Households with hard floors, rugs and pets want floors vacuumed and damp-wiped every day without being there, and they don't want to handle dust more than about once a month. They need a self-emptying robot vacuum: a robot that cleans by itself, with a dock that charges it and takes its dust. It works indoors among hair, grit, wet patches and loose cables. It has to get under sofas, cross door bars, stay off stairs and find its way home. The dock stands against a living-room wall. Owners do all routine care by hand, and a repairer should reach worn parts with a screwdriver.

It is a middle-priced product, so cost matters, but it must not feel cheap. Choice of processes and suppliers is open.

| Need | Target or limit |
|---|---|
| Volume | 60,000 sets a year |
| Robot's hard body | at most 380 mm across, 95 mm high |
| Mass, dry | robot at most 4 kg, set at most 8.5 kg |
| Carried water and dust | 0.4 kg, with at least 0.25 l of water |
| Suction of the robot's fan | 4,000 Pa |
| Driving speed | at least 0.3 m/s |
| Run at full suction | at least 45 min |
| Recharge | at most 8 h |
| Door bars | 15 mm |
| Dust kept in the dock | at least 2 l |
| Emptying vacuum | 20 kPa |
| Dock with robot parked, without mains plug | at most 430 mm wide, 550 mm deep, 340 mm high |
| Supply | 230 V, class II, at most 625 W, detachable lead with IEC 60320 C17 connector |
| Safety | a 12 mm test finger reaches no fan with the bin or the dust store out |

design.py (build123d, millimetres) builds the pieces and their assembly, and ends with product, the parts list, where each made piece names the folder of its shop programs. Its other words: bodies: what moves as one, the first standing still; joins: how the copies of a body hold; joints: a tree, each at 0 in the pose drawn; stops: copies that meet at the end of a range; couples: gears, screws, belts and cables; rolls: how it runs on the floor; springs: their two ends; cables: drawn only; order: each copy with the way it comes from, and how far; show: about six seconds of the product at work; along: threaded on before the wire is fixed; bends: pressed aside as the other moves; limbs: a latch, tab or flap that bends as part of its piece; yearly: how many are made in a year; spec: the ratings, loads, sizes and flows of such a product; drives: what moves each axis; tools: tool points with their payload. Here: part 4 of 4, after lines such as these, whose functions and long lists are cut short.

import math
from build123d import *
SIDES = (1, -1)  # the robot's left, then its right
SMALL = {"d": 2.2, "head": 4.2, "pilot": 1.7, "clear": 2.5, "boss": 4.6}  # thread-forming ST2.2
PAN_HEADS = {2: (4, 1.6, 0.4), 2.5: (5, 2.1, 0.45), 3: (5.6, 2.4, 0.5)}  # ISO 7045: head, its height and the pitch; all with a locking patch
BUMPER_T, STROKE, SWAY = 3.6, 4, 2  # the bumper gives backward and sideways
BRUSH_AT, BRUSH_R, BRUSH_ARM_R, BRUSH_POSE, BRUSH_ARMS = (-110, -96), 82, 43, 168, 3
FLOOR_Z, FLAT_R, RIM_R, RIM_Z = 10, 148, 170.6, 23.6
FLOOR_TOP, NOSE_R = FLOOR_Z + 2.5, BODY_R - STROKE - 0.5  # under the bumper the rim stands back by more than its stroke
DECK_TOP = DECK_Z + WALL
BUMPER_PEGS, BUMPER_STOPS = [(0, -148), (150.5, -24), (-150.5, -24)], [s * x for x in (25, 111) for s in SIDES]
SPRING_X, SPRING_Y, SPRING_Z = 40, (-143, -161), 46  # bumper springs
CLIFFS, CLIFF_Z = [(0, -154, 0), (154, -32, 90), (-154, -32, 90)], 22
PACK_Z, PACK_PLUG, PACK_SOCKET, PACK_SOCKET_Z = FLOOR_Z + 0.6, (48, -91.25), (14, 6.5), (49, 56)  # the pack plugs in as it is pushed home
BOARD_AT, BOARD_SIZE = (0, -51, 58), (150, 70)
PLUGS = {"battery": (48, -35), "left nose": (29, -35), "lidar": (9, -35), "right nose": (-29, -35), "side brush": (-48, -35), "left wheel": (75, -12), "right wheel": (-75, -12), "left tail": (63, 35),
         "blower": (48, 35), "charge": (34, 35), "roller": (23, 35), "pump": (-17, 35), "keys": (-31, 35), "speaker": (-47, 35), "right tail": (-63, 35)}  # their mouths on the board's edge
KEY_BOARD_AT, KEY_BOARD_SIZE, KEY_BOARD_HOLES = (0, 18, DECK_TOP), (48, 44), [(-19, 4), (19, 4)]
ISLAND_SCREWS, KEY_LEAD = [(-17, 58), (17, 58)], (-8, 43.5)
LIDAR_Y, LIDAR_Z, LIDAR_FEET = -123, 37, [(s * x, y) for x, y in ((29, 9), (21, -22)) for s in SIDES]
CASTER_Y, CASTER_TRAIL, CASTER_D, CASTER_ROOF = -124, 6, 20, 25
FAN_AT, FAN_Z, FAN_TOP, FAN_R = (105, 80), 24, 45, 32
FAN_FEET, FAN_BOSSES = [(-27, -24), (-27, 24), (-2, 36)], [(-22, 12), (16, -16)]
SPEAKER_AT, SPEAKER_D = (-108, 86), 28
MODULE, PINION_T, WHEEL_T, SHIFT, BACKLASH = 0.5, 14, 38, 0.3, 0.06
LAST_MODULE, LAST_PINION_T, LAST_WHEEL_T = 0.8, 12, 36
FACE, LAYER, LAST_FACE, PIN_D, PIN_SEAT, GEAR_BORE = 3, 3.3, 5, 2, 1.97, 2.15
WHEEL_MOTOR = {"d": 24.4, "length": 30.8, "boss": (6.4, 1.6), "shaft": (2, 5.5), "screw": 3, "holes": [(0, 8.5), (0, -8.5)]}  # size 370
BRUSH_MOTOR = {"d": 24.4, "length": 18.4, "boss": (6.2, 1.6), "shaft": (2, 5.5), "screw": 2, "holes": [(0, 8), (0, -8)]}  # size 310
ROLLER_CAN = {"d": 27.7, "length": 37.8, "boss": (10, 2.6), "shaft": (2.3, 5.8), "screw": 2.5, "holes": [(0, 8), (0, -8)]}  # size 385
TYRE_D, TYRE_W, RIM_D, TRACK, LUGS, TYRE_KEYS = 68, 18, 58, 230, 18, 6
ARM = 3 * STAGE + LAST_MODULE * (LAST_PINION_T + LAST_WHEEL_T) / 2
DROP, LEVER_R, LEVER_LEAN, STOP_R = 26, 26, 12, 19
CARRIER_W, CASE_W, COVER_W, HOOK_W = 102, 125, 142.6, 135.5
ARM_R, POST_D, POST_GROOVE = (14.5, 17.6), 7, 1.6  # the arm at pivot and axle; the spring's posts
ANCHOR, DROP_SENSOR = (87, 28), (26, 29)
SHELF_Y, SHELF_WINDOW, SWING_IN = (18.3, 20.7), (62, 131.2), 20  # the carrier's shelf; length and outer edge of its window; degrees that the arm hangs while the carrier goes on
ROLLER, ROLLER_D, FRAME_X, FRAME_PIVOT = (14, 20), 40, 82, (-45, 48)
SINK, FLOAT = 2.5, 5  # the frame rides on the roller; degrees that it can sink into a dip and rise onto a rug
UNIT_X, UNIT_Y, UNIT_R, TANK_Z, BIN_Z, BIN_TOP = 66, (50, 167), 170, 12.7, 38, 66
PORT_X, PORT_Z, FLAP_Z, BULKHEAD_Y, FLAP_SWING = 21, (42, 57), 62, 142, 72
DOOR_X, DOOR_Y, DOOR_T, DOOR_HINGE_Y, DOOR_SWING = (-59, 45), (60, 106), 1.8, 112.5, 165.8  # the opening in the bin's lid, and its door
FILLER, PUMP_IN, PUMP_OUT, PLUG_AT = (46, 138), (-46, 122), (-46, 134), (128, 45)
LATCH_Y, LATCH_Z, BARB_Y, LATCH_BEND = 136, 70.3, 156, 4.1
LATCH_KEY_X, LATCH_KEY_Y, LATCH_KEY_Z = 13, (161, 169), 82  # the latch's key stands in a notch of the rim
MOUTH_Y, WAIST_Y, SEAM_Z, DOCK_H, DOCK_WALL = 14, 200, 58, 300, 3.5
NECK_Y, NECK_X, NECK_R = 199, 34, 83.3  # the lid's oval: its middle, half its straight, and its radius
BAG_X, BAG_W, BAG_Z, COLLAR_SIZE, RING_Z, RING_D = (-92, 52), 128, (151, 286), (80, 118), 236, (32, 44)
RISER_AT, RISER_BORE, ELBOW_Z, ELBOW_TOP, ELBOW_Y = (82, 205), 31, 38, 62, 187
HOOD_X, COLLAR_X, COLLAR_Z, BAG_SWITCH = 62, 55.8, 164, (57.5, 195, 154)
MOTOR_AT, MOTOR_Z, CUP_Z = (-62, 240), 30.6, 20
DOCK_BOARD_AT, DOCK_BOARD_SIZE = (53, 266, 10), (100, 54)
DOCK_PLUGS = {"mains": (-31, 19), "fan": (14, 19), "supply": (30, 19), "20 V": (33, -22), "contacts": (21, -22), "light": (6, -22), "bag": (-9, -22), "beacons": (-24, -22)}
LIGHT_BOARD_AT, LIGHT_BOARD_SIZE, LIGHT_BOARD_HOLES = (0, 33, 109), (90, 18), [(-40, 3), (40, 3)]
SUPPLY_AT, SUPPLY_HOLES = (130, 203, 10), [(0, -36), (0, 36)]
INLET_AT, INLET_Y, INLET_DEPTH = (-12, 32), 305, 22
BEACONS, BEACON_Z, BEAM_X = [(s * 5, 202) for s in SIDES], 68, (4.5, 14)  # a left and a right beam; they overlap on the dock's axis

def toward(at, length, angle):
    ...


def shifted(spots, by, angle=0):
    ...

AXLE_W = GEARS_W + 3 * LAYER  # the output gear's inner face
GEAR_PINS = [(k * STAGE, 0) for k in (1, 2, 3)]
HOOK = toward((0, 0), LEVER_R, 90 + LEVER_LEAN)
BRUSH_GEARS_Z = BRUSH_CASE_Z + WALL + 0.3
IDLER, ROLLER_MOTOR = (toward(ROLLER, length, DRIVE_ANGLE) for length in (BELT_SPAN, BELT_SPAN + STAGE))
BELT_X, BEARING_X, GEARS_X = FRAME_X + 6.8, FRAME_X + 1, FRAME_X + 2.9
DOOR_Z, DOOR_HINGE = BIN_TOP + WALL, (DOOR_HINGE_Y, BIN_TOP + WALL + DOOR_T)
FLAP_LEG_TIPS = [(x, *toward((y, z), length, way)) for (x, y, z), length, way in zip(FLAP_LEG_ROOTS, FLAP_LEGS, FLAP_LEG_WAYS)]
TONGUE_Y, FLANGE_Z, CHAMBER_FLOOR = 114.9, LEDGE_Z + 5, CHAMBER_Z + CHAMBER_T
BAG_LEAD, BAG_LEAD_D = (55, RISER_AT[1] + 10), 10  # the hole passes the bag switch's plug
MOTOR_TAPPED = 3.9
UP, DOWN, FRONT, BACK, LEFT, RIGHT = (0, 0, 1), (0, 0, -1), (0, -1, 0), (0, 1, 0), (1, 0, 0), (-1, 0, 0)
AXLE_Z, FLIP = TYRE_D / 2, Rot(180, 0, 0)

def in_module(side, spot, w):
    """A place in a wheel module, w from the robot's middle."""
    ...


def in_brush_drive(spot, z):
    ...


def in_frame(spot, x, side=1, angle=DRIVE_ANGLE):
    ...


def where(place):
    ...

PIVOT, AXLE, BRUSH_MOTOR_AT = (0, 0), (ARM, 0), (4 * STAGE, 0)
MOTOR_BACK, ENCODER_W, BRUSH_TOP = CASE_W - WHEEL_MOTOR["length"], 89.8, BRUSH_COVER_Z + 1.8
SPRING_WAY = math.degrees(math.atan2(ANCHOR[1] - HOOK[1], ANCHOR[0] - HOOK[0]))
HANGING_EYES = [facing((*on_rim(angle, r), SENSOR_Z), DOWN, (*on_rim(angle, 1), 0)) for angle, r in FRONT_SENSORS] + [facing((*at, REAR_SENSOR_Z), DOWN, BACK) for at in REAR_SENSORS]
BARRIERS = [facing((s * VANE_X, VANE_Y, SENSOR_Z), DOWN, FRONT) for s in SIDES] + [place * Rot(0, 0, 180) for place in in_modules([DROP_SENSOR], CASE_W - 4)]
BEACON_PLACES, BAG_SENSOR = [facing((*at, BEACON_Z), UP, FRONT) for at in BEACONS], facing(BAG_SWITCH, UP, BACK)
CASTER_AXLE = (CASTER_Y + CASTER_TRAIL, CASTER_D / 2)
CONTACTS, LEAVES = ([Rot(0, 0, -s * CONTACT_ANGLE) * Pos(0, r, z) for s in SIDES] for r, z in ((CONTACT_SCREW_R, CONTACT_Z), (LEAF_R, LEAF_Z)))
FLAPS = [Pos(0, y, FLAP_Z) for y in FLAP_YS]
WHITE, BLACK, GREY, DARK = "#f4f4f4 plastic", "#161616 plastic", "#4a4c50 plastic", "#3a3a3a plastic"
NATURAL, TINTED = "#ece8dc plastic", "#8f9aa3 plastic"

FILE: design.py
MADE = [
    ("PC-ABS V0", GREY, ["Chassis"]),
    ("PC-ABS", WHITE, ["Bumper"]),
    ("ABS", WHITE, ["Upper housing", "Top panel", "Notch key", "Island"]),
    ("PC-ABS V0", WHITE, ["Dock base", "Dock shell"]),
    ("PC-ABS V0", DARK, ["Garage liner", "Bag chamber", "Fan cup"]),
    ("ABS", DARK, ["Dock lid", "Lid plate", "Bag inlet", "Elbow", "Riser"]),
    ("ABS", BLACK, ["Lidar tray", "Fan duct", "Roller core"]),
    ("ABS", GREY, ["Bottom cover", "Left wheel carrier", "Right wheel carrier", "Left arm case", "Right arm case", "Arm cover", "Arm collar"]),
    ("ABS", GREY, ["Roller housing", "Drive plate", "Drive cover", "Idle plate", "Roller guard", "Mop plate"]),
    ("ABS", TINTED, ["Tank", "Bin", "Bin lid", "Bin door", "Flap", "Latch"]),
    ("PC", "#0c0d10 plastic", ["Window"]),
    ("PC", "#3f8cff plastic", ["Light guide"]),
    ("PC", "#ffffff plastic", ["Light bar"]),
    ("PC", "clear", ["Clog window"]),
    ("PP", DARK, ["Screen"]),
    ("acetal (POM)", NATURAL, ["Pinion", "Roller pinion", "Step gear", "Brush gear", "Gear pulley", "Roller pulley", "Drive dog", "Roller plug", "Roller cap", "Caster roller"]),
    ("acetal (POM)", GREY, ["Caster fork"]),
    ("PA6", NATURAL, ["Last step gear", "Output gear"]),
    ("PA6", GREY, ["Wheel hub", "Brush case"]),
    ("PA6 V0", GREY, ["Brush cover"]),
    ("PA6", WHITE, ["Side brush"]),
    ("TPU", "#f4f4f4 rubber", ["Brush arms"]),
    ("TPU", "black rubber", ["Tyre"]),
    ("TPE", "#3d76c2 rubber", ["Roller blades"]),
    ("silicone", "#d9dadc rubber", ["Keypad", "Fill plug", "Lid seal", "Duct sleeve"]),
    ("rubber EPDM", "black rubber", ["Scraper", "Collar ring", "Fan cradle", "Port funnel", "Window gasket", "Hood gasket", "Flap seal"]),
    ("foam", "#2a2a2a foam", ["Battery pad", "Inlet ring", "Exhaust foam", "Duct pad", "Duct seal", "Fan gasket", "Screen foam", "Door seal"]),
    ("felt", "#c9c9c4 felt", ["Felt seal", "Sound pad", "Mop cloth"]),
    ("card", "#f0c419 card", ["Collar"]),
    ("cold-heading steel C10C", "zinc steel", ["Axle", "Roller axle", "Caster stem"]),
    ("stainless steel 304", "stainless steel", ["Bumper spring", "Wheel spring", "Flap spring"]),
    ("brass C260", "nickel", ["Charge contact"]),
    ("phosphor bronze", "nickel", ["Dock contact"]),
    ("FR4", "green", ["Main board", "Key board", "Dock board", "Light board"]),
]
STANDARD = {
    "TAPPING 2.9x9.5": ["Cover screw", "Module screw", "Liner screw", "Cup screw", "Chamber screw", "Inlet screw", "Window screw"],
    "TAPPING 2.9x13": ["Housing screw", "Elbow screw"],
    "TAPPING 2.2x6.5": ["Island screw", "Board screw", "Lidar screw", "Sensor screw", "Contact screw", "Blower screw", "Brush screw", "Frame screw", "Dock board screw", "Lid screw", "Keeper screw"],
    "TAPPING 2.2x9.5": ["Case screw"],
    "ISO7045 M3x5": ["Wheel motor screw"],
    "ISO7045 M2.5x5": ["Roller motor screw", "Axle screw"],
    "ISO7045 M2x4": ["Brush motor screw"],
    "ISO7089 M3": ["Keeper washer"],
    "ISO2338 2x18": ["Arm pin"],
    "ISO2338 2x16": ["Brush pin"],
    "ISO2338 2x14": ["Pulley pin"],
    "BEARING 686": ["Drive bearing outer", "Drive bearing inner"],
    "BEARING 684": ["Idle bearing outer", "Idle bearing inner"],
    "MAGNET 6x3": ["Magnet"],
    "FOOT 12x1": ["Foot"],
}
# What is sold, and its parts as (name, material, finish, grams)
UNITS = {
    "DC motor 370, 12 V 4 W, 6000 rpm, knurled shaft": [("Wheel motor", "steel", "zinc steel", 36), ("Wheel rotor", "steel", "steel", 16)],
    "DC motor 310, 12 V 1.5 W, 9000 rpm, knurled shaft": [("Brush motor", "steel", "zinc steel", 16), ("Brush rotor", "steel", "steel", 7)],
    "DC motor 385, 14.4 V 12 W, 8200 rpm, knurled shaft": [("Roller motor", "steel", "zinc steel", 52), ("Roller rotor", "steel", "steel", 24)],
    "lidar unit 5 V 1.5 W with brushless motor and inductive link": [("Lidar base", "PC", BLACK, 90), ("Lidar rotor", "PC", BLACK, 50)],
    "brushless blower motor 14.4 V 45 W, 4000 Pa, with driver, fan wheel and case": [("Blower case", "PC", BLACK, 125), ("Blower wheel", "PC", GREY, 45)],
    "vacuum fan motor 230 V 600 W class II with thermal cut-out": [("Suction motor", "steel", "zinc steel", 700), ("Suction rotor", "steel", "aluminium", 350)],
    "lithium-ion pack 14.4 V 5200 mAh, eight 18650 cells, with protection board and thermistor": [("Battery", "PVC", "#2f6fc0 plastic", 410)],
    "three-pole blade socket 10 A": [("Battery socket", "PA6", BLACK, 1)],
    "Hall encoder board 3.3 V with six-way plug": [("Encoder", "FR4", "green", 2)],
    "eight-pole magnet disc 10 x 2": [("Encoder disc", "ferrite", BLACK, 0.7)],
    "infrared receiver module 3.3 V": [("Infrared eye", "PC", BLACK, 1.5)],
    "reflective wall sensor module 3.3 V, with infrared emitter and receiver": [("Wall sensor", "PC", BLACK, 1.5)],
    "infrared beacon module 3.3 V": [("Beacon", "PC", BLACK, 1.5)],
    "slotted light barrier module 3.3 V": [("Light barrier", "PC", BLACK, 1.2)],
    "reflective cliff sensor module 3.3 V": [("Cliff sensor", "PC", BLACK, 2.5)],
    "reflective sensor module 3.3 V": [("Bag switch", "PC", BLACK, 1.5)],
    "speaker 28 mm 8 ohm 1 W": [("Speaker", "steel", BLACK, 7)],
    "two-pole spring-pin socket": [("Pump socket", "PA6", BLACK, 0.6)],
    "two-pole contact pad block": [("Pump plug", "PA6", BLACK, 0.5)],
    "diaphragm water pump 12 V 1 W": [("Pump", "ABS", WHITE, 14)],
    "silicone tube 4 x 6": [("Dip tube", "silicone", "#d9dadc rubber", 0.4)],
    "duckbill check valve 6.7": [("Check valve", "silicone", "#d9dadc rubber", 0.2)],
    "pleated H11 filter 62 x 28 x 9 with foam edge and grip": [("Filter", "paper", WHITE, 5)],
    "sintered bush ISO 2795, 6 x 9 x 16": [("Axle bush", "sintered bronze", "bronze", 3.7)],
    "oil-filled sintered bush 2 x 4 x 9": [("Pulley bush", "sintered bronze", "bronze", 0.6)],
    "grooved pin ISO 8740, 2.5 x 20": [("Caster pin", "steel", "steel", 0.8)],
    "grooved pin ISO 8740, 3 x 8": [("Frame pin", "steel", "steel", 0.4)],
    "half-length grooved pin ISO 8745, 1.5 x 10": [("Door pin", "stainless steel", "stainless steel", 0.15)],
    "split rubber grommet for a hole of 10": [("Grommet", "rubber", "black rubber", 0.5)],
    "nylon bristle tuft": [("Tuft", "nylon", WHITE, 0.3)],
    "toothed belt MXL 50 teeth 4.8 wide": [("Belt", "rubber", "black rubber", 0.8)],
    "nonwoven dust bag 2.5 l": [("Dust bag", "fabric", "#f6f6f2 fabric", 18)],
    "encapsulated power supply 100-240 V to 20 V, constant voltage, 1.2 A, class II": [("Power supply", "PBT", BLACK, 110)],
    "mains inlet IEC 60320 C18, 250 V 10 A": [("Mains inlet", "PA6", BLACK, 12)],
}

pieces = {name: {"folder": name.lower().replace(" ", "_"), "material": material, "finish": finish} for material, finish, names in MADE for name in names}
pieces |= {name: {"bought": size} for size, names in STANDARD.items() for name in names}
pieces |= {name: {"bought": unit, "material": material, "finish": finish, "grams": grams} for unit, parts in UNITS.items() for name, material, finish, grams in parts}
for name, can in (("Wheel motor", WHEEL_MOTOR), ("Brush motor", BRUSH_MOTOR), ("Roller motor", ROLLER_CAN)):
    pieces[name]["threads"] = [{"male": False, "d": can["screw"], "pitch": PAN_HEADS[can["screw"]][2], "from": [x, y, 0], "to": [x, y, -MOTOR_TAPPED]} for x, y in can["holes"]]
pieces["Blower case"]["threads"] = [{"male": False, "d": SMALL["d"], "pitch": -0.99, "from": [x, y, FAN_TOP - FAN_Z + 2], "to": [x, y, FAN_TOP - FAN_Z - 3.4]} for x, y in FAN_BOSSES]
pieces["Dock contact"]["flexible"] = pieces["Tuft"]["flexible"] = pieces["Flap spring"]["flexible"] = True


def copies(name, first, last=None):
    """Name-1 to Name-first, or Name-first to Name-last."""
    return [f"{name}-{k}" for k in (range(first, last + 1) if last else range(1, first + 1))]


def single(*names, k=1):
    return [f"{name}-{k}" for name in names]


def share(name, count, k):
    """The copies of a piece that go into wheel module k."""
    return copies(name, count * (k - 1) + 1, count * k)


def hinge(name, base, place, axis, **more):
    return {"name": name, "type": "hinge", "on": base, "moves": name, "at": where(place), "axis": list(axis), **more}


def slide(name, base, place, axis, travel, **more):
    return {**hinge(name, base, place, axis, **more), "type": "slide", "range": [0, travel]}


def mesh(follows, drive, ratio, between):
    return {"follows": follows, "drive": drive, "ratio": -ratio, "between": between}


def put(names, way=None, travel=40):
    return {"put": single(names) if isinstance(names, str) and names[0] != "@" else [names] if isinstance(names, str) else names} | ({"from": list(way), "travel": travel} if way else {})


def group(name, *steps):
    return {"group": name, "steps": list(steps)}


FLAP_NAMES = ("inlet flap", "emptying flap")
STEP_RATIO, LAST_RATIO = WHEEL_T / PINION_T, LAST_WHEEL_T / LAST_PINION_T
bodies = {
    "chassis": ["Chassis-1"],
    "bumper": single("Bumper", "Window"),
    "lidar": ["Lidar rotor-1"],
    "blower": ["Blower wheel-1"],
    "caster": single("Caster fork", "Caster stem", "Caster pin"),
    "caster roller": ["Caster roller-1"],
    "side brush": single("Brush gear", "Side brush", "Brush arms", "Brush screw") + copies("Tuft", BRUSH_ARMS),
    **{f"brush gear {k}": [f"Step gear-{4 + k}"] for k in (1, 2, 3)},
    "brush motor": ["Brush rotor-1", "Pinion-3"],
    "roller frame": single("Roller housing", "Drive plate", "Drive cover", "Idle plate", "Roller motor", "Pulley pin", "Belt", "Drive bearing outer", "Idle bearing outer", "Roller cap", "Roller guard", "Scraper", "Duct sleeve")
    + copies("Frame pin", 2) + copies("Frame screw", 6) + copies("Roller motor screw", 2),
    "roller": single("Roller core", "Roller blades", "Roller plug", "Roller pulley", "Roller axle", "Drive dog", "Drive bearing inner", "Idle bearing inner") + ["Axle screw-3"],
    "gear pulley": single("Gear pulley", "Pulley bush"),
    "roller motor": single("Roller rotor", "Roller pinion"),
    "bin": single("Tank", "Bin", "Bin lid", "Latch", "Filter", "Fill plug", "Pump", "Dip tube", "Check valve", "Pump plug", "Mop plate", "Mop cloth") + copies("Magnet", 4) + copies("Door pin", 2),
    "bin door": single("Bin door", "Door seal"),
    "inlet flap": single("Flap", "Flap seal"),
    "emptying flap": single("Flap", "Flap seal", k=2),
    "dock": single("Dock base", "Dock shell", "Garage liner", "Light bar", "Light board", "Dock board", "Power supply", "Mains inlet", "Elbow", "Clog window", "Window gasket", "Port funnel", "Riser")
    + single("Fan cup", "Fan cradle", "Suction motor", "Fan gasket", "Bag chamber", "Notch key", "Bag inlet", "Hood gasket", "Grommet", "Bag switch", "Screen", "Screen foam", "Dust bag", "Collar", "Collar ring", "Lid seal")
    + copies("Dock board screw", 8) + copies("Dock contact", 2) + copies("Contact screw", 3, 4) + copies("Beacon", 2) + copies("Sensor screw", 10, 12) + copies("Liner screw", 4) + copies("Elbow screw", 3) + copies("Window screw", 3)
    + copies("Cup screw", 3) + copies("Sound pad", 2) + copies("Chamber screw", 12) + copies("Inlet screw", 2) + copies("Foot", 6),
    "dock fan": ["Suction rotor-1"],
    "dock lid": single("Dock lid", "Lid plate") + copies("Lid screw", 8),
}

# Filter, screen, dust bag, mop, fill plug, guard and roller come out by hand, and have no joints for it
PAIRS = {
    "glue": [("Light guide", "Upper housing"), ("Window", "Bumper"), ("Battery pad", "Chassis"), ("Battery socket", "Chassis"), ("Speaker", "Chassis"), ("Pump socket", "Chassis"), ("Felt seal", "Brush case"), ("Inlet ring", "Blower case"), ("Exhaust foam", "Blower case"),
             ("Duct pad", "Fan duct"), ("Duct seal", "Fan duct"), ("Scraper", "Roller guard"), ("Roller blades", "Roller core"), ("Pump", "Bin"), ("Pump plug", "Bin"), ("Mop cloth", "Mop plate"),
             ("Light bar", "Garage liner"), ("Port funnel", "Elbow"), ("Fan gasket", "Suction motor"), ("Notch key", "Bag chamber"), ("Collar", "Dust bag"), ("Collar ring", "Collar"), ("Window gasket", "Clog window"), ("Riser", "Elbow"),
             ("Door seal", "Bin door")],
    "press": [("Caster stem", "Caster fork"), ("Caster pin", "Caster fork"), ("Pulley pin", "Drive plate"), ("Drive bearing outer", "Drive plate"), ("Idle bearing outer", "Roller cap"), ("Idle bearing inner", "Roller plug"), ("Roller plug", "Roller core"),
              ("Roller pinion", "Roller rotor"), ("Roller pulley", "Roller axle"), ("Drive bearing inner", "Roller axle"), ("Drive dog", "Roller axle"), ("Pulley bush", "Gear pulley"), ("Duct sleeve", "Roller housing"),
              ("Fill plug", "Bin"), ("Dip tube", "Pump"), ("Check valve", "Tank"), ("Grommet", "Bag chamber"), ("Lid seal", "Bag chamber"), ("Fan cradle", "Fan cup"), ("Suction motor", "Fan cradle")],
    "rests": [("Filter", "Bin"), ("Collar", "Bag inlet"), ("Screen", "Bag chamber")],
    "weld": [("Tank", "Bin"), ("Bin lid", "Bin"), ("Latch", "Bin lid")],
    "snap": [("Roller guard", "Roller housing")],
    "overmould": [("Brush arms", "Side brush")],
}
joins = [[*single(*pair), kind] for kind, pairs in PAIRS.items() for pair in pairs]
joins += [[name, "Chassis-1", "glue"] for name in copies("Cliff sensor", 3)] + [[name, "Brush case-1", "press"] for name in copies("Brush pin", 3)]
joins += [[name, "Brush arms-1", "glue"] for name in copies("Tuft", BRUSH_ARMS)] + [[name, "Dock base-1", "glue"] for name in copies("Foot", 6) + copies("Sound pad", 2)]
joins += [[a, b, "press"] for a, b in (("Pinion-3", "Brush rotor-1"), ("Frame pin-1", "Drive plate-1"), ("Frame pin-2", "Idle plate-1"))]
joins += [join for k in (1, 2) for join in ([f"Magnet-{k}", "Tank-1", "glue"], [f"Magnet-{k + 2}", "Mop plate-1", "glue"], [f"Magnet-{k}", f"Magnet-{k + 2}", "magnet"])]
joins += [join for k in (1, 2) for join in ([*single("Flap seal", "Flap", k=k), "glue"], [f"Door pin-{k}", "Bin lid-1", "press"])]
BUMPER_YAW = round(math.degrees(STROKE / (2 * BUMPER_PEGS[1][0])), 2)
joints = [
    # The dock stands, and the robot drives out of it on its wheels; the joint gives that move as the robot sees it
    slide("dock", "chassis", Pos(0, ELBOW_Y, PORT_Z[0]), BACK, 300, loose=True),
    slide("dock lid", "dock", Pos(0, NECK_Y, FLANGE_Z), UP, 80, loose=True),
    hinge("dock fan", "dock", Pos(*MOTOR_AT, MOTOR_Z), UP),
    # The bumper floats: it goes back, and it turns when one side alone is knocked. Its sideways sway has no joint
    {**hinge("bumper", "chassis", Pos(0, BUMPER_PEGS[1][1], DECK_TOP), BACK), "type": "turn-slide", "about": list(UP), "range": {"slide": [0, STROKE], "turn": [-BUMPER_YAW, BUMPER_YAW]}, "after": {"bumper.slide": STROKE / 2}},
    hinge("lidar", "chassis", Pos(0, LIDAR_Y, LIDAR_Z), UP),
    hinge("blower", "chassis", Pos(*FAN_AT, FAN_Z), UP),
    hinge("caster", "chassis", Pos(0, CASTER_Y, CASTER_ROOF), UP, holds_by="load"),  # nothing holds it: the floor's drag on the trailing roller steers it
    hinge("caster roller", "caster", in_frame(CASTER_AXLE, 0), LEFT),
    hinge("side brush", "chassis", in_brush_drive(PIVOT, FLOOR_Z), UP),
    *[hinge(f"brush gear {k}", "chassis", in_brush_drive(GEAR_PINS[3 - k], BRUSH_GEARS_Z + (4 - k) * LAYER), UP) for k in (1, 2, 3)],
    hinge("brush motor", "chassis", in_brush_drive(BRUSH_MOTOR_AT, BRUSH_TOP), UP),
    hinge("roller frame", "chassis", in_frame(FRAME_PIVOT, 0), LEFT, range=[-SINK, FLOAT], holds_by="load", lifted=True),  # the floor carries it on the roller
    hinge("roller", "roller frame", in_frame(ROLLER, 0), LEFT),
    hinge("gear pulley", "roller frame", in_frame(IDLER, BELT_X), LEFT),
    hinge("roller motor", "roller frame", in_frame(ROLLER_MOTOR, FRAME_X), LEFT),
    slide("bin", "chassis", Pos(0, UNIT_Y[1], BIN_Z), BACK, 130, comes_out=True, after={"latch": LATCH_BEND}),
    hinge("bin door", "bin", Pos(0, *DOOR_HINGE), RIGHT, range=[0, DOOR_SWING], after={"bin": 130}, holds_by=single("Door seal", "Bin lid")),
    *[hinge(name, "bin", place, LEFT, range=[0, FLAP_SWING], holds_by="load") for name, place in zip(FLAP_NAMES, FLAPS)],
]
stops = [
    {"joint": "dock", "at": 0, "between": single("Dock base", "Upper housing")},
    {"joint": "bumper.slide", "at": 0, "between": single("Bumper", "Top panel")},
    {"joint": "bumper.slide", "at": STROKE, "between": single("Bumper", "Chassis")},
    {"joint": "roller frame", "at": -SINK, "between": single("Idle plate", "Chassis")},
    {"joint": "roller frame", "at": FLOAT, "between": single("Roller housing", "Upper housing")},
    {"joint": "bin", "at": 0, "between": single("Tank", "Chassis")},
    *[{"joint": "bin door", "at": at, "between": single("Bin door", stop)} for at, stop in ((0, "Bin lid"), (DOOR_SWING, "Latch"))],
    *[{"joint": name, "at": 0, "between": [f"Flap seal-{k}", "Bin-1"]} for k, name in enumerate(FLAP_NAMES, 1)],
    *[{"joint": name, "at": FLAP_SWING, "between": [f"Flap-{k}", stop]} for k, (name, stop) in enumerate(zip(FLAP_NAMES, single("Bin door", "Bin lid")), 1)],
]
couples = [
    mesh("brush gear 3", "side brush", STEP_RATIO, ["Step gear-7", "Brush gear-1"]),
    *[mesh(f"brush gear {k}", f"brush gear {k + 1}", STEP_RATIO, copies("Step gear", 4 + k, 5 + k)) for k in (2, 1)],
    mesh("brush motor", "brush gear 1", STEP_RATIO, ["Pinion-3", "Step gear-5"]),
    {"follows": "gear pulley", "drive": "roller", "between": single("Gear pulley", "Roller pulley"), "belt": "Belt-1"},
    mesh("roller motor", "gear pulley", STEP_RATIO, single("Roller pinion", "Gear pulley")),
]
springs = [{"copy": f"Bumper spring-{k}", "from": ["chassis", [s * SPRING_X, SPRING_Y[0], SPRING_Z]], "to": ["bumper", [s * SPRING_X, SPRING_Y[1], SPRING_Z]]} for k, s in enumerate(SIDES, 1)]
springs += [{"copy": f"Flap spring-{k}", "from": [name, where(place * Pos(FLAP_LEG_TIPS[0]))], "to": ["bin", where(place * Pos(FLAP_LEG_TIPS[1]))]} for k, (name, place) in enumerate(zip(FLAP_NAMES, FLAPS), 1)]
drives = [
    {"joint": "side brush", "by": single("Brush motor", "Brush rotor"), "rated": 0.05, "peak": 0.2, "speed": 990},
    {"joint": "roller", "by": single("Roller motor", "Roller rotor"), "rated": 0.06, "peak": 0.12, "speed": 8400},
    {"joint": "lidar", "by": single("Lidar base", "Lidar rotor"), "rated": 0.003, "peak": 0.008, "speed": 2160},
    {"joint": "blower", "by": single("Blower case", "Blower wheel"), "rated": 0.016, "peak": 0.03, "speed": 132000},
    {"joint": "dock fan", "by": single("Suction motor", "Suction rotor"), "rated": 0.13, "peak": 0.3, "speed": 180000},
]
modules = []
for k, (side, hand) in enumerate(zip(SIDES, ("left", "right")), 1):
    arm, wheel, motor, out, inward = f"{hand} arm", f"{hand} wheel", f"{hand} motor", (side, 0, 0), (-side, 0, 0)
    case, carrier = single(f"{hand.title()} arm case", f"{hand.title()} wheel carrier")
    own = lambda *names: single(*names, k=k)
    train = [(motor, f"Pinion-{k}"), *zip((f"{hand} gear {n}" for n in (1, 2, 3)), share("Step gear", 2, k) + own("Last step gear")), (wheel, f"Output gear-{k}")]
    bodies[arm] = [case, *own("Arm cover", "Arm collar", "Wheel motor", "Encoder", "Axle bush"), *share("Arm pin", 3, k), *share("Case screw", 4, k), *share("Wheel motor screw", 2, k)]
    bodies[arm] += [f"Keeper {name}-{2 * k - 1}" for name in ("washer", "screw")]
    bodies |= {name: [gear] for name, gear in train}
    bodies[motor] += own("Wheel rotor", "Encoder disc")
    bodies[wheel] += own("Axle", "Wheel hub", "Tyre", "Axle screw")
    joins += [[name, case, "press"] for name in own("Axle bush") + share("Arm pin", 3, k)] + [[*own("Arm collar"), case, "glue"], [*own("Encoder disc", "Wheel rotor"), "glue"], [*own("Encoder", "Wheel motor"), "solder"]]
    joins += [[*own(*pair), "press"] for pair in (("Pinion", "Wheel rotor"), ("Output gear", "Axle"), ("Wheel hub", "Axle"), ("Tyre", "Wheel hub"))]
    joints.append(hinge(arm, "chassis", in_module(side, PIVOT, TRACK / 2), RIGHT, range=[0, DROP], lifted=True))
    joints += [hinge(name, arm, in_module(side, at, AXLE_W), LEFT) for (name, _), at in zip(train, [PIVOT, *GEAR_PINS, AXLE])]
    stops += [{"joint": arm, "at": at, "between": [case, stop]} for at, stop in ((0, "Chassis-1"), (DROP, carrier))]
    couples += [mesh(fast, slow, LAST_RATIO if slow == wheel else STEP_RATIO, [a, b]) for (fast, a), (slow, b) in reversed(list(zip(train, train[1:])))]
    springs.append({"copy": f"Wheel spring-{k}", "from": [arm, where(in_module(side, toward(HOOK, POST_D / 2, SPRING_WAY), HOOK_W))], "to": ["chassis", where(in_module(side, toward(ANCHOR, -POST_D / 2, SPRING_WAY), HOOK_W))]})
    drives.append({"joint": wheel, "by": own("Wheel motor", "Wheel rotor"), "rated": 0.2, "peak": 0.7, "speed": 600})
    modules += [
        group(motor, put(own("Wheel motor", "Wheel rotor")), put(own("Encoder"), inward), put(own("Encoder disc"), inward)),
        group(f"{hand} axle", put(own("Axle")), put(own("Output gear"), out)),
        group(wheel, put(own("Wheel hub")), put(own("Tyre"), out)),
        group(f"{hand} module", put([case]), put(own("Axle bush"), out), put(f"@{motor}", inward), put(share("Wheel motor screw", 2, k), out), put(share("Arm pin", 3, k), out),
              *[put([gear], out) for _, gear in train[:-1]], put(f"@{hand} axle", out), put(own("Arm cover"), out), put(share("Case screw", 4, k), out),
              put(f"@{wheel}", inward), put(own("Axle screw"), inward),
              # The carrier slides on with the arm swung down, so that its shelf passes over the tyre
              put([carrier], inward, 60) | {"turn": {"at": where(in_module(side, PIVOT, TRACK / 2)), "axis": list(LEFT), "angle": SWING_IN}},
              put(own("Arm collar"), inward), put([f"Light barrier-{k + 2}"], out), put([f"Sensor screw-{k + 7}"], out),
              put(own("Wheel spring"), out), put(share("Keeper washer", 2, k), out), put(share("Keeper screw", 2, k), out)),
    ]

order = [
    *modules,
    group("caster", put("Caster fork"), put("Caster roller", DOWN), put("Caster pin", LEFT)),
    group("brush motor", put(single("Brush motor", "Brush rotor")), put("Brush cover", DOWN), put(copies("Brush motor screw", 2), DOWN), put(["Pinion-3"], DOWN)),
    group("brush drive", put("Brush case"), put(copies("Brush pin", 3), UP), put("Brush gear", UP), *[put([f"Step gear-{k}"], UP) for k in (7, 6, 5)], put("@brush motor", UP)),
    group("side brush", put("Side brush"), put("Brush arms", UP), put(copies("Tuft", BRUSH_ARMS), UP)),
    group("roller", put("Roller core"), put("Roller blades", LEFT, 170), put("Roller plug", RIGHT), put(single("Idle bearing outer", "Idle bearing inner"), RIGHT), put("Roller cap", RIGHT)),
    group("roller axle", put("Roller axle"), put("Roller pulley", LEFT)),
    group("gear pulley", put("Gear pulley"), put("Pulley bush", LEFT)),
    group("roller drive", put("Drive plate"), put(["Frame pin-1", "Pulley pin-1"], LEFT), put(single("Drive bearing outer", "Drive bearing inner"), LEFT), put(single("Roller motor", "Roller rotor"), RIGHT), put(copies("Roller motor screw", 2), LEFT),
          put("Roller pinion", LEFT), put("@gear pulley", LEFT), put("Belt", LEFT), put("@roller axle", LEFT), put("Drive dog", RIGHT), put(["Axle screw-3"], RIGHT),
          put("Drive cover", LEFT), put(copies("Frame screw", 5, 6), LEFT)),
    group("roller guard", put("Roller guard"), put("Scraper", DOWN)),
    group("roller frame", put("Roller housing"), put("Idle plate", RIGHT), put(["Frame pin-2", *copies("Frame screw", 3, 4)], RIGHT), put("@roller", DOWN, 50), put("@roller drive", LEFT, 50), put(copies("Frame screw", 2), LEFT),
          put("@roller guard", DOWN), put("Duct sleeve", BACK)),
    group("blower", put(single("Blower case", "Blower wheel")), put("Inlet ring", UP), put("Exhaust foam", LEFT)),
    group("tray", put("Lidar tray"), put(copies("Infrared eye", 2) + single("Wall sensor") + copies("Light barrier", 2), DOWN), put(copies("Sensor screw", 3) + copies("Sensor screw", 6, 7), DOWN)),
    group("housing", put("Upper housing"), put(copies("Infrared eye", 3, 4), DOWN, 60), put(copies("Sensor screw", 4, 5), DOWN, 60), put("Key board", UP), put(copies("Board screw", 5, 6), UP), put("Light guide", UP),
          put("Keypad", UP), put("Island", UP), put(copies("Island screw", 2), DOWN, 60)),
    group("bumper", put("Bumper"), put("Window", FRONT, 160)),
    group("tank", put("Tank"), put(copies("Magnet", 2), DOWN), put("Check valve", UP)),
    group("mop", put("Mop plate"), put(copies("Magnet", 3, 4), UP), put("Mop cloth", DOWN)),
    *[group(name, put([f"Flap-{k}"]), put([f"Flap seal-{k}"], FRONT), put([f"Flap spring-{k}"], LEFT)) for k, name in enumerate(FLAP_NAMES, 1)],
    group("bin door", put("Bin door"), put("Door seal", DOWN)),
    group("bin", put("Bin"), put("Pump", UP), put("Dip tube", DOWN), put("Pump plug", RIGHT), *[put(f"@{name}", UP) for name in FLAP_NAMES], put("@tank", DOWN), put("Bin lid", UP), put("Latch", UP),
          put("@bin door", UP), put(["Door pin-1"], LEFT), put(["Door pin-2"], RIGHT), put(single("Filter", "Fill plug"), UP), put("@mop", DOWN)),
    group("liner", put("Garage liner"), put("Light bar", BACK, 12), put("Light board", UP, 80), put(copies("Dock board screw", 7, 8), UP, 80)),
    group("elbow", put("Elbow"), put("Port funnel", FRONT), put(copies("Beacon", 2), UP), put(copies("Sensor screw", 10, 11), UP)),
    group("clog window", put("Clog window"), put("Window gasket", UP)),
    group("bag inlet", put("Bag inlet"), put("Bag switch", UP, 120), put(["Sensor screw-12"], UP, 120)),
    # The bag switch's plug goes down through the chamber's floor before the grommet closes round its lead
    group("chamber", put("Bag chamber"), put("Notch key", FRONT), put("Lid seal", UP), put("Hood gasket", UP, 180), put("@bag inlet", UP, 180), put(copies("Chamber screw", 4), UP, 180), put("Grommet", DOWN)),
    group("dock top", put("Dock shell"), put("@chamber", UP, 180), put(copies("Chamber screw", 9, 12), UP)),
    group("bag", put("Collar"), put("Collar ring", LEFT), put("Dust bag", RIGHT)),
    group("dock lid", put("Dock lid"), put("Lid plate", DOWN), put(copies("Lid screw", 8), DOWN)),
    group("dock", put("Dock base"), put(copies("Foot", 6), DOWN), put("Mains inlet", BACK), put(copies("Inlet screw", 2), BACK),
          put(single("Dock board", "Power supply") + copies("Dock contact", 2), UP, 60), put(copies("Sound pad", 2), UP, 60),
          put(copies("Dock board screw", 6) + copies("Contact screw", 3, 4), UP, 60), put("@elbow", UP), put(copies("Elbow screw", 3), UP), put("Riser", UP),
          put("@clog window", DOWN, 60), put(copies("Window screw", 3), DOWN, 60),
          put("@liner", UP, 100), put(copies("Liner screw", 4), DOWN, 80),
          put("Fan cup", UP, 130), put(copies("Cup screw", 3), UP, 130), put("Fan cradle", UP, 130), put(single("Suction motor", "Suction rotor"), UP, 120), put("Fan gasket", UP),
          # The bag switch is plugged in while the top is held above the base
          put("@dock top", UP, 110), put(copies("Chamber screw", 5, 8), UP, 180),
          put("Screen foam", UP, 180), put("Screen", UP, 180), put("@bag", UP, 160), put("@dock lid", UP)),
    put("Chassis"),
    put(copies("Cliff sensor", 3) + copies("Charge contact", 2) + single("Speaker", "Pump socket"), UP, 70), put(copies("Contact screw", 2), UP, 70),
    put("Battery socket", DOWN, 60), put("@caster", DOWN), put("Caster stem", UP, 60),
    put("@brush drive", UP, 70), put(copies("Case screw", 9, 10), UP, 60),
    put("@blower", UP, 70), put(copies("Blower screw", 3), UP, 60), put("Fan duct", UP), put(copies("Blower screw", 4, 5), UP), put("Duct seal", RIGHT, 10), put("Duct pad", UP),
    put("@roller frame", UP, 80),
    put(single("Lidar base", "Lidar rotor"), UP), put(copies("Lidar screw", 4), UP), put("@tray", UP),
    put("Main board", UP), put(copies("Board screw", 4), UP),
    # The wheel modules' leads come up through their bays, and are plugged in while the robot is open
    put("@left module", DOWN, 70), put("@right module", DOWN, 70), put(copies("Module screw", 6), DOWN),
    put("@housing", UP, 60), put(copies("Bumper spring", 2), FRONT), put("@bumper", FRONT, 170), put("Top panel", UP), put(copies("Housing screw", 6), DOWN, 70),
    put("Battery pad", DOWN, 60), put("Battery", DOWN, 60), put("Bottom cover", DOWN), put(copies("Cover screw", 4), DOWN),
    put("Felt seal", DOWN), put("@side brush", DOWN), put("Brush screw", DOWN),
    put("@bin", BACK, 130),
    put("@dock", BACK, 200),
]


def lead(d, colour, corners, base="chassis", end=None):
    """A cable along straight runs that are joined by bends; its last point is on the body end."""
    corners = [Vector(c) for c in corners]
    ways = [(b - a).normalized() for a, b in zip(corners, corners[1:])]
    points = [(corners[0], ways[0])]
    for corner, before, after in zip(corners[1:], ways, ways[1:]):
        reach = 3.2 * d * math.tan(math.radians(before.get_angle(after)) / 2)
        points += [(corner - before * reach, before), (corner + after * reach, after)]
    points.append((corners[-1], ways[-1]))
    owners = [base] * (len(points) - 1) + [end or base]
    return {"d": d, "finish": f"{colour} plastic", "through": [[body, [round(v, 2) for v in at], [round(v, 3) for v in way]] for body, (at, way) in zip(owners, points)]}


def from_plug(name, aside=0.0, run=5):
    """The first run of a cable from a plug of the main board."""
    x, y = PLUGS[name]
    out = Vector(math.copysign(1, x), 0) if abs(x) == BOARD_SIZE[0] / 2 else Vector(0, math.copysign(1, y))
    mouth = Vector(BOARD_AT) + (x, y, 4) + Vector(abs(out.Y), abs(out.X)) * aside
    return [mouth, mouth + out * run]


def from_dock_plug(name, aside=0.0, top=30):
    x, y = shifted([DOCK_PLUGS[name]], DOCK_BOARD_AT)[0]
    return [(x + aside, y, DOCK_BOARD_AT[2] + 9), (x + aside, y, top)]


def into(sensor, side):
    """The last run of a cable to the side of a small sensor."""
    return [(sensor * Pos(5, side * reach, 5)).position for reach in (11, 3)]


POLES = (("red", 1), ("black", -1))
MAINS = (("brown", 1), ("blue", -1))
FOUR_WIRES = ("red", "yellow", "white", "black")
# Rails. Battery, 14.4 V, 7 A fuse, main switch: two H-bridges (wheels, 1.2 A peak each), switches for roller (cut off at 2 A), side brush (cut off at
#   0.6 A) and pump (0.1 A), and the blower with its own driver (3.1 A on doubled wires). Step-down 5 V, 2 A: lidar, speaker, key lamps.
#   Step-down 3.3 V, 2 A: mapping computer with its radio, controller, gyro, encoders, infrared eyes, light barriers, cliff and wall sensors, keys.
#   Charge contacts, 20 V, 1.2 A: the charger (1 A, then 16.8 V), and both step-downs while the robot is docked.
# Dock. Mains, 230 V, class II, 4 A fuse: 16 A relay to the fan motor (2.6 A), and the supply. 20 V, 1.2 A: contacts by a switch, relay coil,
#   light bar. 3.3 V: controller, two beacons, bag switch.
# Each load has a plug of its own name on its board (PLUGS, DOCK_PLUGS), and the cables below start there. There is no stop button:
#   a key, a dropped wheel or a missing bag stops the drives. The mains cord is a loose accessory
cables = [
    *[lead(d, colour, [*from_plug("battery", aside, 6.4), (PLUGS["battery"][0] + aside, -92.4, PACK_SOCKET_Z[1])]) for d, colour, aside in ((1.8, "red", -4), (1, "yellow", 0), (1.8, "black", 4))],
    *[lead(1, colour, [*from_plug("lidar", aside), (9 + aside, -97.5, 53.2), (9 + aside, LIDAR_Y + math.sqrt(23.5**2 - (9 + aside) ** 2), 53.2)]) for colour, aside in zip(FOUR_WIRES, (-1.9, -0.6, 0.6, 1.9))],
    *[lead(1, colour, [*from_plug("side brush", -s), (-52 - s, -99, 53.3), (*toward(where(in_brush_drive(BRUSH_MOTOR_AT, 0)), BRUSH_MOTOR["d"] / 2, 58 + 5 * s), 53.3)]) for colour, s in POLES],
    lead(1.2, "black", [*from_plug("left nose", -3), (26, -98, 53.4), (26, -135, 52), (16, -154, 42), (4, -154, 42), (4, -154, CLIFF_Z + 9)]),
    lead(1.2, "black", [*from_plug("left nose"), (29, -98, 53.4), (29, -116, 53.4), (58, -122, 46), (70, -132, 46), *into(HANGING_EYES[0], -1)[1:]]),
    lead(1.2, "black", [*from_plug("left nose", 3), (32, -98, 53.4), (32, -114, 53.4), (70, -118, 46), *into(BARRIERS[0], 1)]),
    lead(1.2, "black", [*from_plug("right nose", 3), (-26, -98, 53.4), (-26, -118, 53.4), (-47, -128, 46), (-48.5, -143.3, 46), *into(HANGING_EYES[1], -1)[1:]]),
    lead(1.2, "black", [*from_plug("right nose", 0, 9), (-68, -94, 56), (-80, -97, 49), (-81, -112, 46), *into(BARRIERS[1], -1)]),
    lead(1.2, "black", [*from_plug("right nose", -3, 7), (-78, -88, 60), (-92, -87, 48), (-106, -103, 46), *into(HANGING_EYES[2], -1)[1:]]),
    # The wheel modules' leads hang in bights, so that a module can be drawn out of its bay
    *[lead(2, "black", [*from_plug(f"{hand} wheel", -3 * s, 7.5), (s * 82.5, -63 - 3 * s, 22), (s * 82.5, -79.5, 22), (s * 82.5, -79.5, 63), (s * 91.6, -ARM, 63), (s * 91.6, -ARM, AXLE_Z + 10)], end=f"{hand} arm")
      for s, hand in zip(SIDES, ("left", "right"))],
    *[lead(1.2, "black", [*from_plug(f"{hand} wheel", 3.5 * s, 4.3), (s * 79.3, -63 + 3.5 * s, 22), (s * 79.3, bight, 22), (s * 79.3, bight, 67), (s * 97, -53, 67), (s * 108, -53, 63), (s * 113, -37.2, 63), (s * (CASE_W - 4), -37.2, 63)])
      for s, hand, bight in zip(SIDES, ("left", "right"), (-72, -76))],
    *[lead(1.2, "black", [*from_plug(f"{hand} tail", 2 * s, 10), (s * 94, 45, 62), (s * 150.05, 45, 62), (s * 150.05, -20, 62), (s * CLIFFS[1][0], -32, 50), (s * CLIFFS[1][0], -32, CLIFF_Z + 9)]) for s, hand in zip(SIDES, ("left", "right"))],
    *[lead(1.2, "black", [*from_plug(f"{hand} tail", -2 * s, 10), (s * 70.6, 40, 60), (s * 70.6, 53, 44), (s * 70.6, 122 if s > 0 else 96, 44), (s * 70.6, 136 if s > 0 else 112, 61), *into(eye, -s)[1:]])
      for s, hand, eye in zip(SIDES, ("left", "right"), HANGING_EYES[3:])],
    *[lead(1.4, colour, [*from_plug("blower", 2 * k - 5, 18 - 2 * k), (80 + 1.6 * k, 38 - k, 60), (*toward(FAN_AT, FAN_R + 6, 242 + 3 * k), 36), (*toward(FAN_AT, FAN_R, 242 + 3 * k), 34)])
      for k, colour in enumerate(("yellow", "white", "black", "black", "red", "red"))],
    *[lead(1.4, colour, [*from_plug("charge", 2 * s, 12 + 2 * s), (s * 70.6, 12 if s > 0 else -4, 65), (s * 72, 42, 58), (s * 70.8, 50, 40), (s * 70.8, 112, 40), (s * 76, 126, 32), (plate * Pos(0, -3.3, 1)).position]) for (colour, s), plate in zip(POLES, CONTACTS)],
    *[lead(1.4, colour, [*from_plug("roller", s, 6), (PLUGS["roller"][0] + s, -10, 52), (PLUGS["roller"][0] + s, ROLLER_MOTOR[0] - 3 * s, 44), (FRAME_X - ROLLER_CAN["length"], ROLLER_MOTOR[0] - 3 * s, 44)], end="roller frame") for colour, s in POLES],
    lead(1.2, "black", [*from_plug("keys", 0, 20), (-31, 20, 70.2), (-31, KEY_LEAD[1], 70.2), (-17, KEY_LEAD[1], 70.2), (-9, KEY_LEAD[1] + 1, 77), (0, KEY_LEAD[1] + 1, 77), (0, KEY_BOARD_AT[1] + KEY_BOARD_SIZE[1] / 2, 77)]),
    *[lead(1, colour, [*from_plug("speaker", 0.6 * s, 16), (-84 + s, 46, 58), (SPEAKER_AT[0] + 4 * s, SPEAKER_AT[1] - 3, 32), (SPEAKER_AT[0] + 4 * s, SPEAKER_AT[1] - 3, FLOOR_TOP + 6)]) for colour, s in POLES],
    *[lead(1, colour, [*from_plug("pump", s, 9 - s), (-50, 4 - s, 67), (-80 + s, 46, 60), (-80 + s, PLUG_AT[0] - 2.5 * s, PLUG_AT[1]), (-UNIT_X - 5.55, PLUG_AT[0] - 2.5 * s, PLUG_AT[1])]) for colour, s in POLES],
    *[lead(1, colour, [(3.95 - UNIT_X, PLUG_AT[0] - 2.5 * s, PLUG_AT[1]), (PUMP_IN[0] - 8, PLUG_AT[0] - 2.5 * s, PLUG_AT[1])], "bin") for colour, s in POLES],
    *[lead(2, colour, [*from_dock_plug("mains", -4 * s, 44), (INLET_AT[0] - 7 * s, 269, 44), (INLET_AT[0] - 7 * s, 269, INLET_AT[1] - 2), (INLET_AT[0] - 7 * s, INLET_Y - INLET_DEPTH, INLET_AT[1] - 2)], "dock") for colour, s in MAINS],
    *[lead(2, colour, [*from_dock_plug("fan", -4 * s, 50), (-13, 259 + 2 * s, 50), (-13, 259 + 2 * s, 12), (-31.9, 250.9 + 1.5 * s, 12), (-31.9, 250.9 + 1.5 * s, MOTOR_Z + 9.6)], "dock") for colour, s in MAINS],
    *[lead(1.8, colour, [*from_dock_plug("supply", 4 * s, 40), (122 + 3 * s, 252, 40), (122 + 3 * s, 252, 22), (122 + 3 * s, SUPPLY_AT[1] + 32, 22)], "dock") for colour, s in MAINS],
    *[lead(1.4, colour, [*from_dock_plug("20 V", 2.5 * s, 30), (98, 231 + s, 27), (SUPPLY_AT[0] - 19, 231 + s, 27)], "dock") for colour, s in POLES],
    lead(1.4, "red", [*from_dock_plug("contacts", 1.2, 36), (106.5, 226, 36), (106.5, 184, 14), (LEAVES[0] * Pos(0, 3.3, 1)).position], "dock"),
    lead(1.4, "black", [*from_dock_plug("contacts", -1.2, 27), (64, 238, 27), (-8, 238, 27), (-21, 227, 14), (-36, 205, 14), (-100, 184, 14), (LEAVES[1] * Pos(0, 3.3, 1)).position], "dock"),
    lead(1.6, "black", [*from_dock_plug("light", 0, 75), (14, 176, 114), (0, 70, 113), (0, LIGHT_BOARD_AT[1] + LIGHT_BOARD_SIZE[1] / 2, 112.4)], "dock"),
    *[lead(1.2, "black", [*from_dock_plug("beacons", 2 * s, BEACON_Z + 5), (s * 16, 214, BEACON_Z + 5), *into(beacon, s)], "dock") for s, beacon in zip(SIDES, BEACON_PLACES)],
    lead(1.2, "black", [*from_dock_plug("bag", 0, 120), (34, 232, 120), (34, 232, 68), (*BAG_LEAD, 68), (*BAG_LEAD, BAG_SWITCH[2] + 4), (BAG_SWITCH[0] - 1, BAG_SWITCH[1] + 14, BAG_SWITCH[2] + 4)], "dock"),
]

# Cleaning air, from the roller's throat into the bin; emptying air, from the bin into the bag. Both pressures are vacuums
flows = [
    {"of": "air", "bar": 0.04, "in": [0, ROLLER[0] + 14, 48], "out": [0, 100, 50], "open": {"inlet flap": FLAP_SWING}, "bore": 8},
    {"of": "air", "bar": 0.2, "in": [0, 100, 50], "out": [0, RISER_AT[1], RING_Z], "open": {"emptying flap": FLAP_SWING}, "bore": 8},
]

product = {
    "name": "Self-emptying robot vacuum with dock",
    "yearly": 60000,
    "pieces": pieces,
    "bodies": bodies,
    "joins": joins,
    "joints": joints,
    "stops": stops,
    "couples": couples,
    "springs": springs,
    "bends": [single("Duct sleeve", name) for name in ("Chassis", "Upper housing", "Bin")],
    "limbs": [{"name": "latch", "of": "Latch-1", "box": [[-15, LATCH_Y, LATCH_Z - 1], [15, UNIT_R, LATCH_KEY_Z + 2]], "at": [0, LATCH_Y, LATCH_Z + 0.75], "axis": list(RIGHT), "range": [0, LATCH_BEND]}],
    "rolls": {"along": list(FRONT), "wheels": [["left wheel", "Tyre-1"], ["right wheel", "Tyre-2"], ["caster roller", "Caster roller-1"]]},
    "drives": drives,
    "tools": [{"on": "Bin-1", "at": [0, 100, BIN_Z], "payload_kg": 0.4}],
    "cables": cables,
    "order": order,
    "show": [
        {"move": {"roll": 280, "dock": 280, "side brush": 1080, "roller": 2880, "lidar": 1440, "blower": 3600, "inlet flap": FLAP_SWING}, "seconds": 2.4},
        {"move": {"bumper.slide": STROKE}, "seconds": 0.2},
        {"move": {"roll": 0, "dock": 0, "bumper.slide": 0, "lidar": 2880, "inlet flap": 0}, "seconds": 1.8},
        {"move": {"dock fan": 3600, "emptying flap": FLAP_SWING}, "seconds": 0.8},
        {"move": {"dock lid": 70, "emptying flap": 0}, "seconds": 0.8},
    ],
    # The mass is an estimate: 3.4 kg for the robot and 4.2 kg for the dock
    "spec": {"grams": 7600, "size": [None, None, DOCK_H], "volts": 230, "watts": 625, "flows": flows},
}
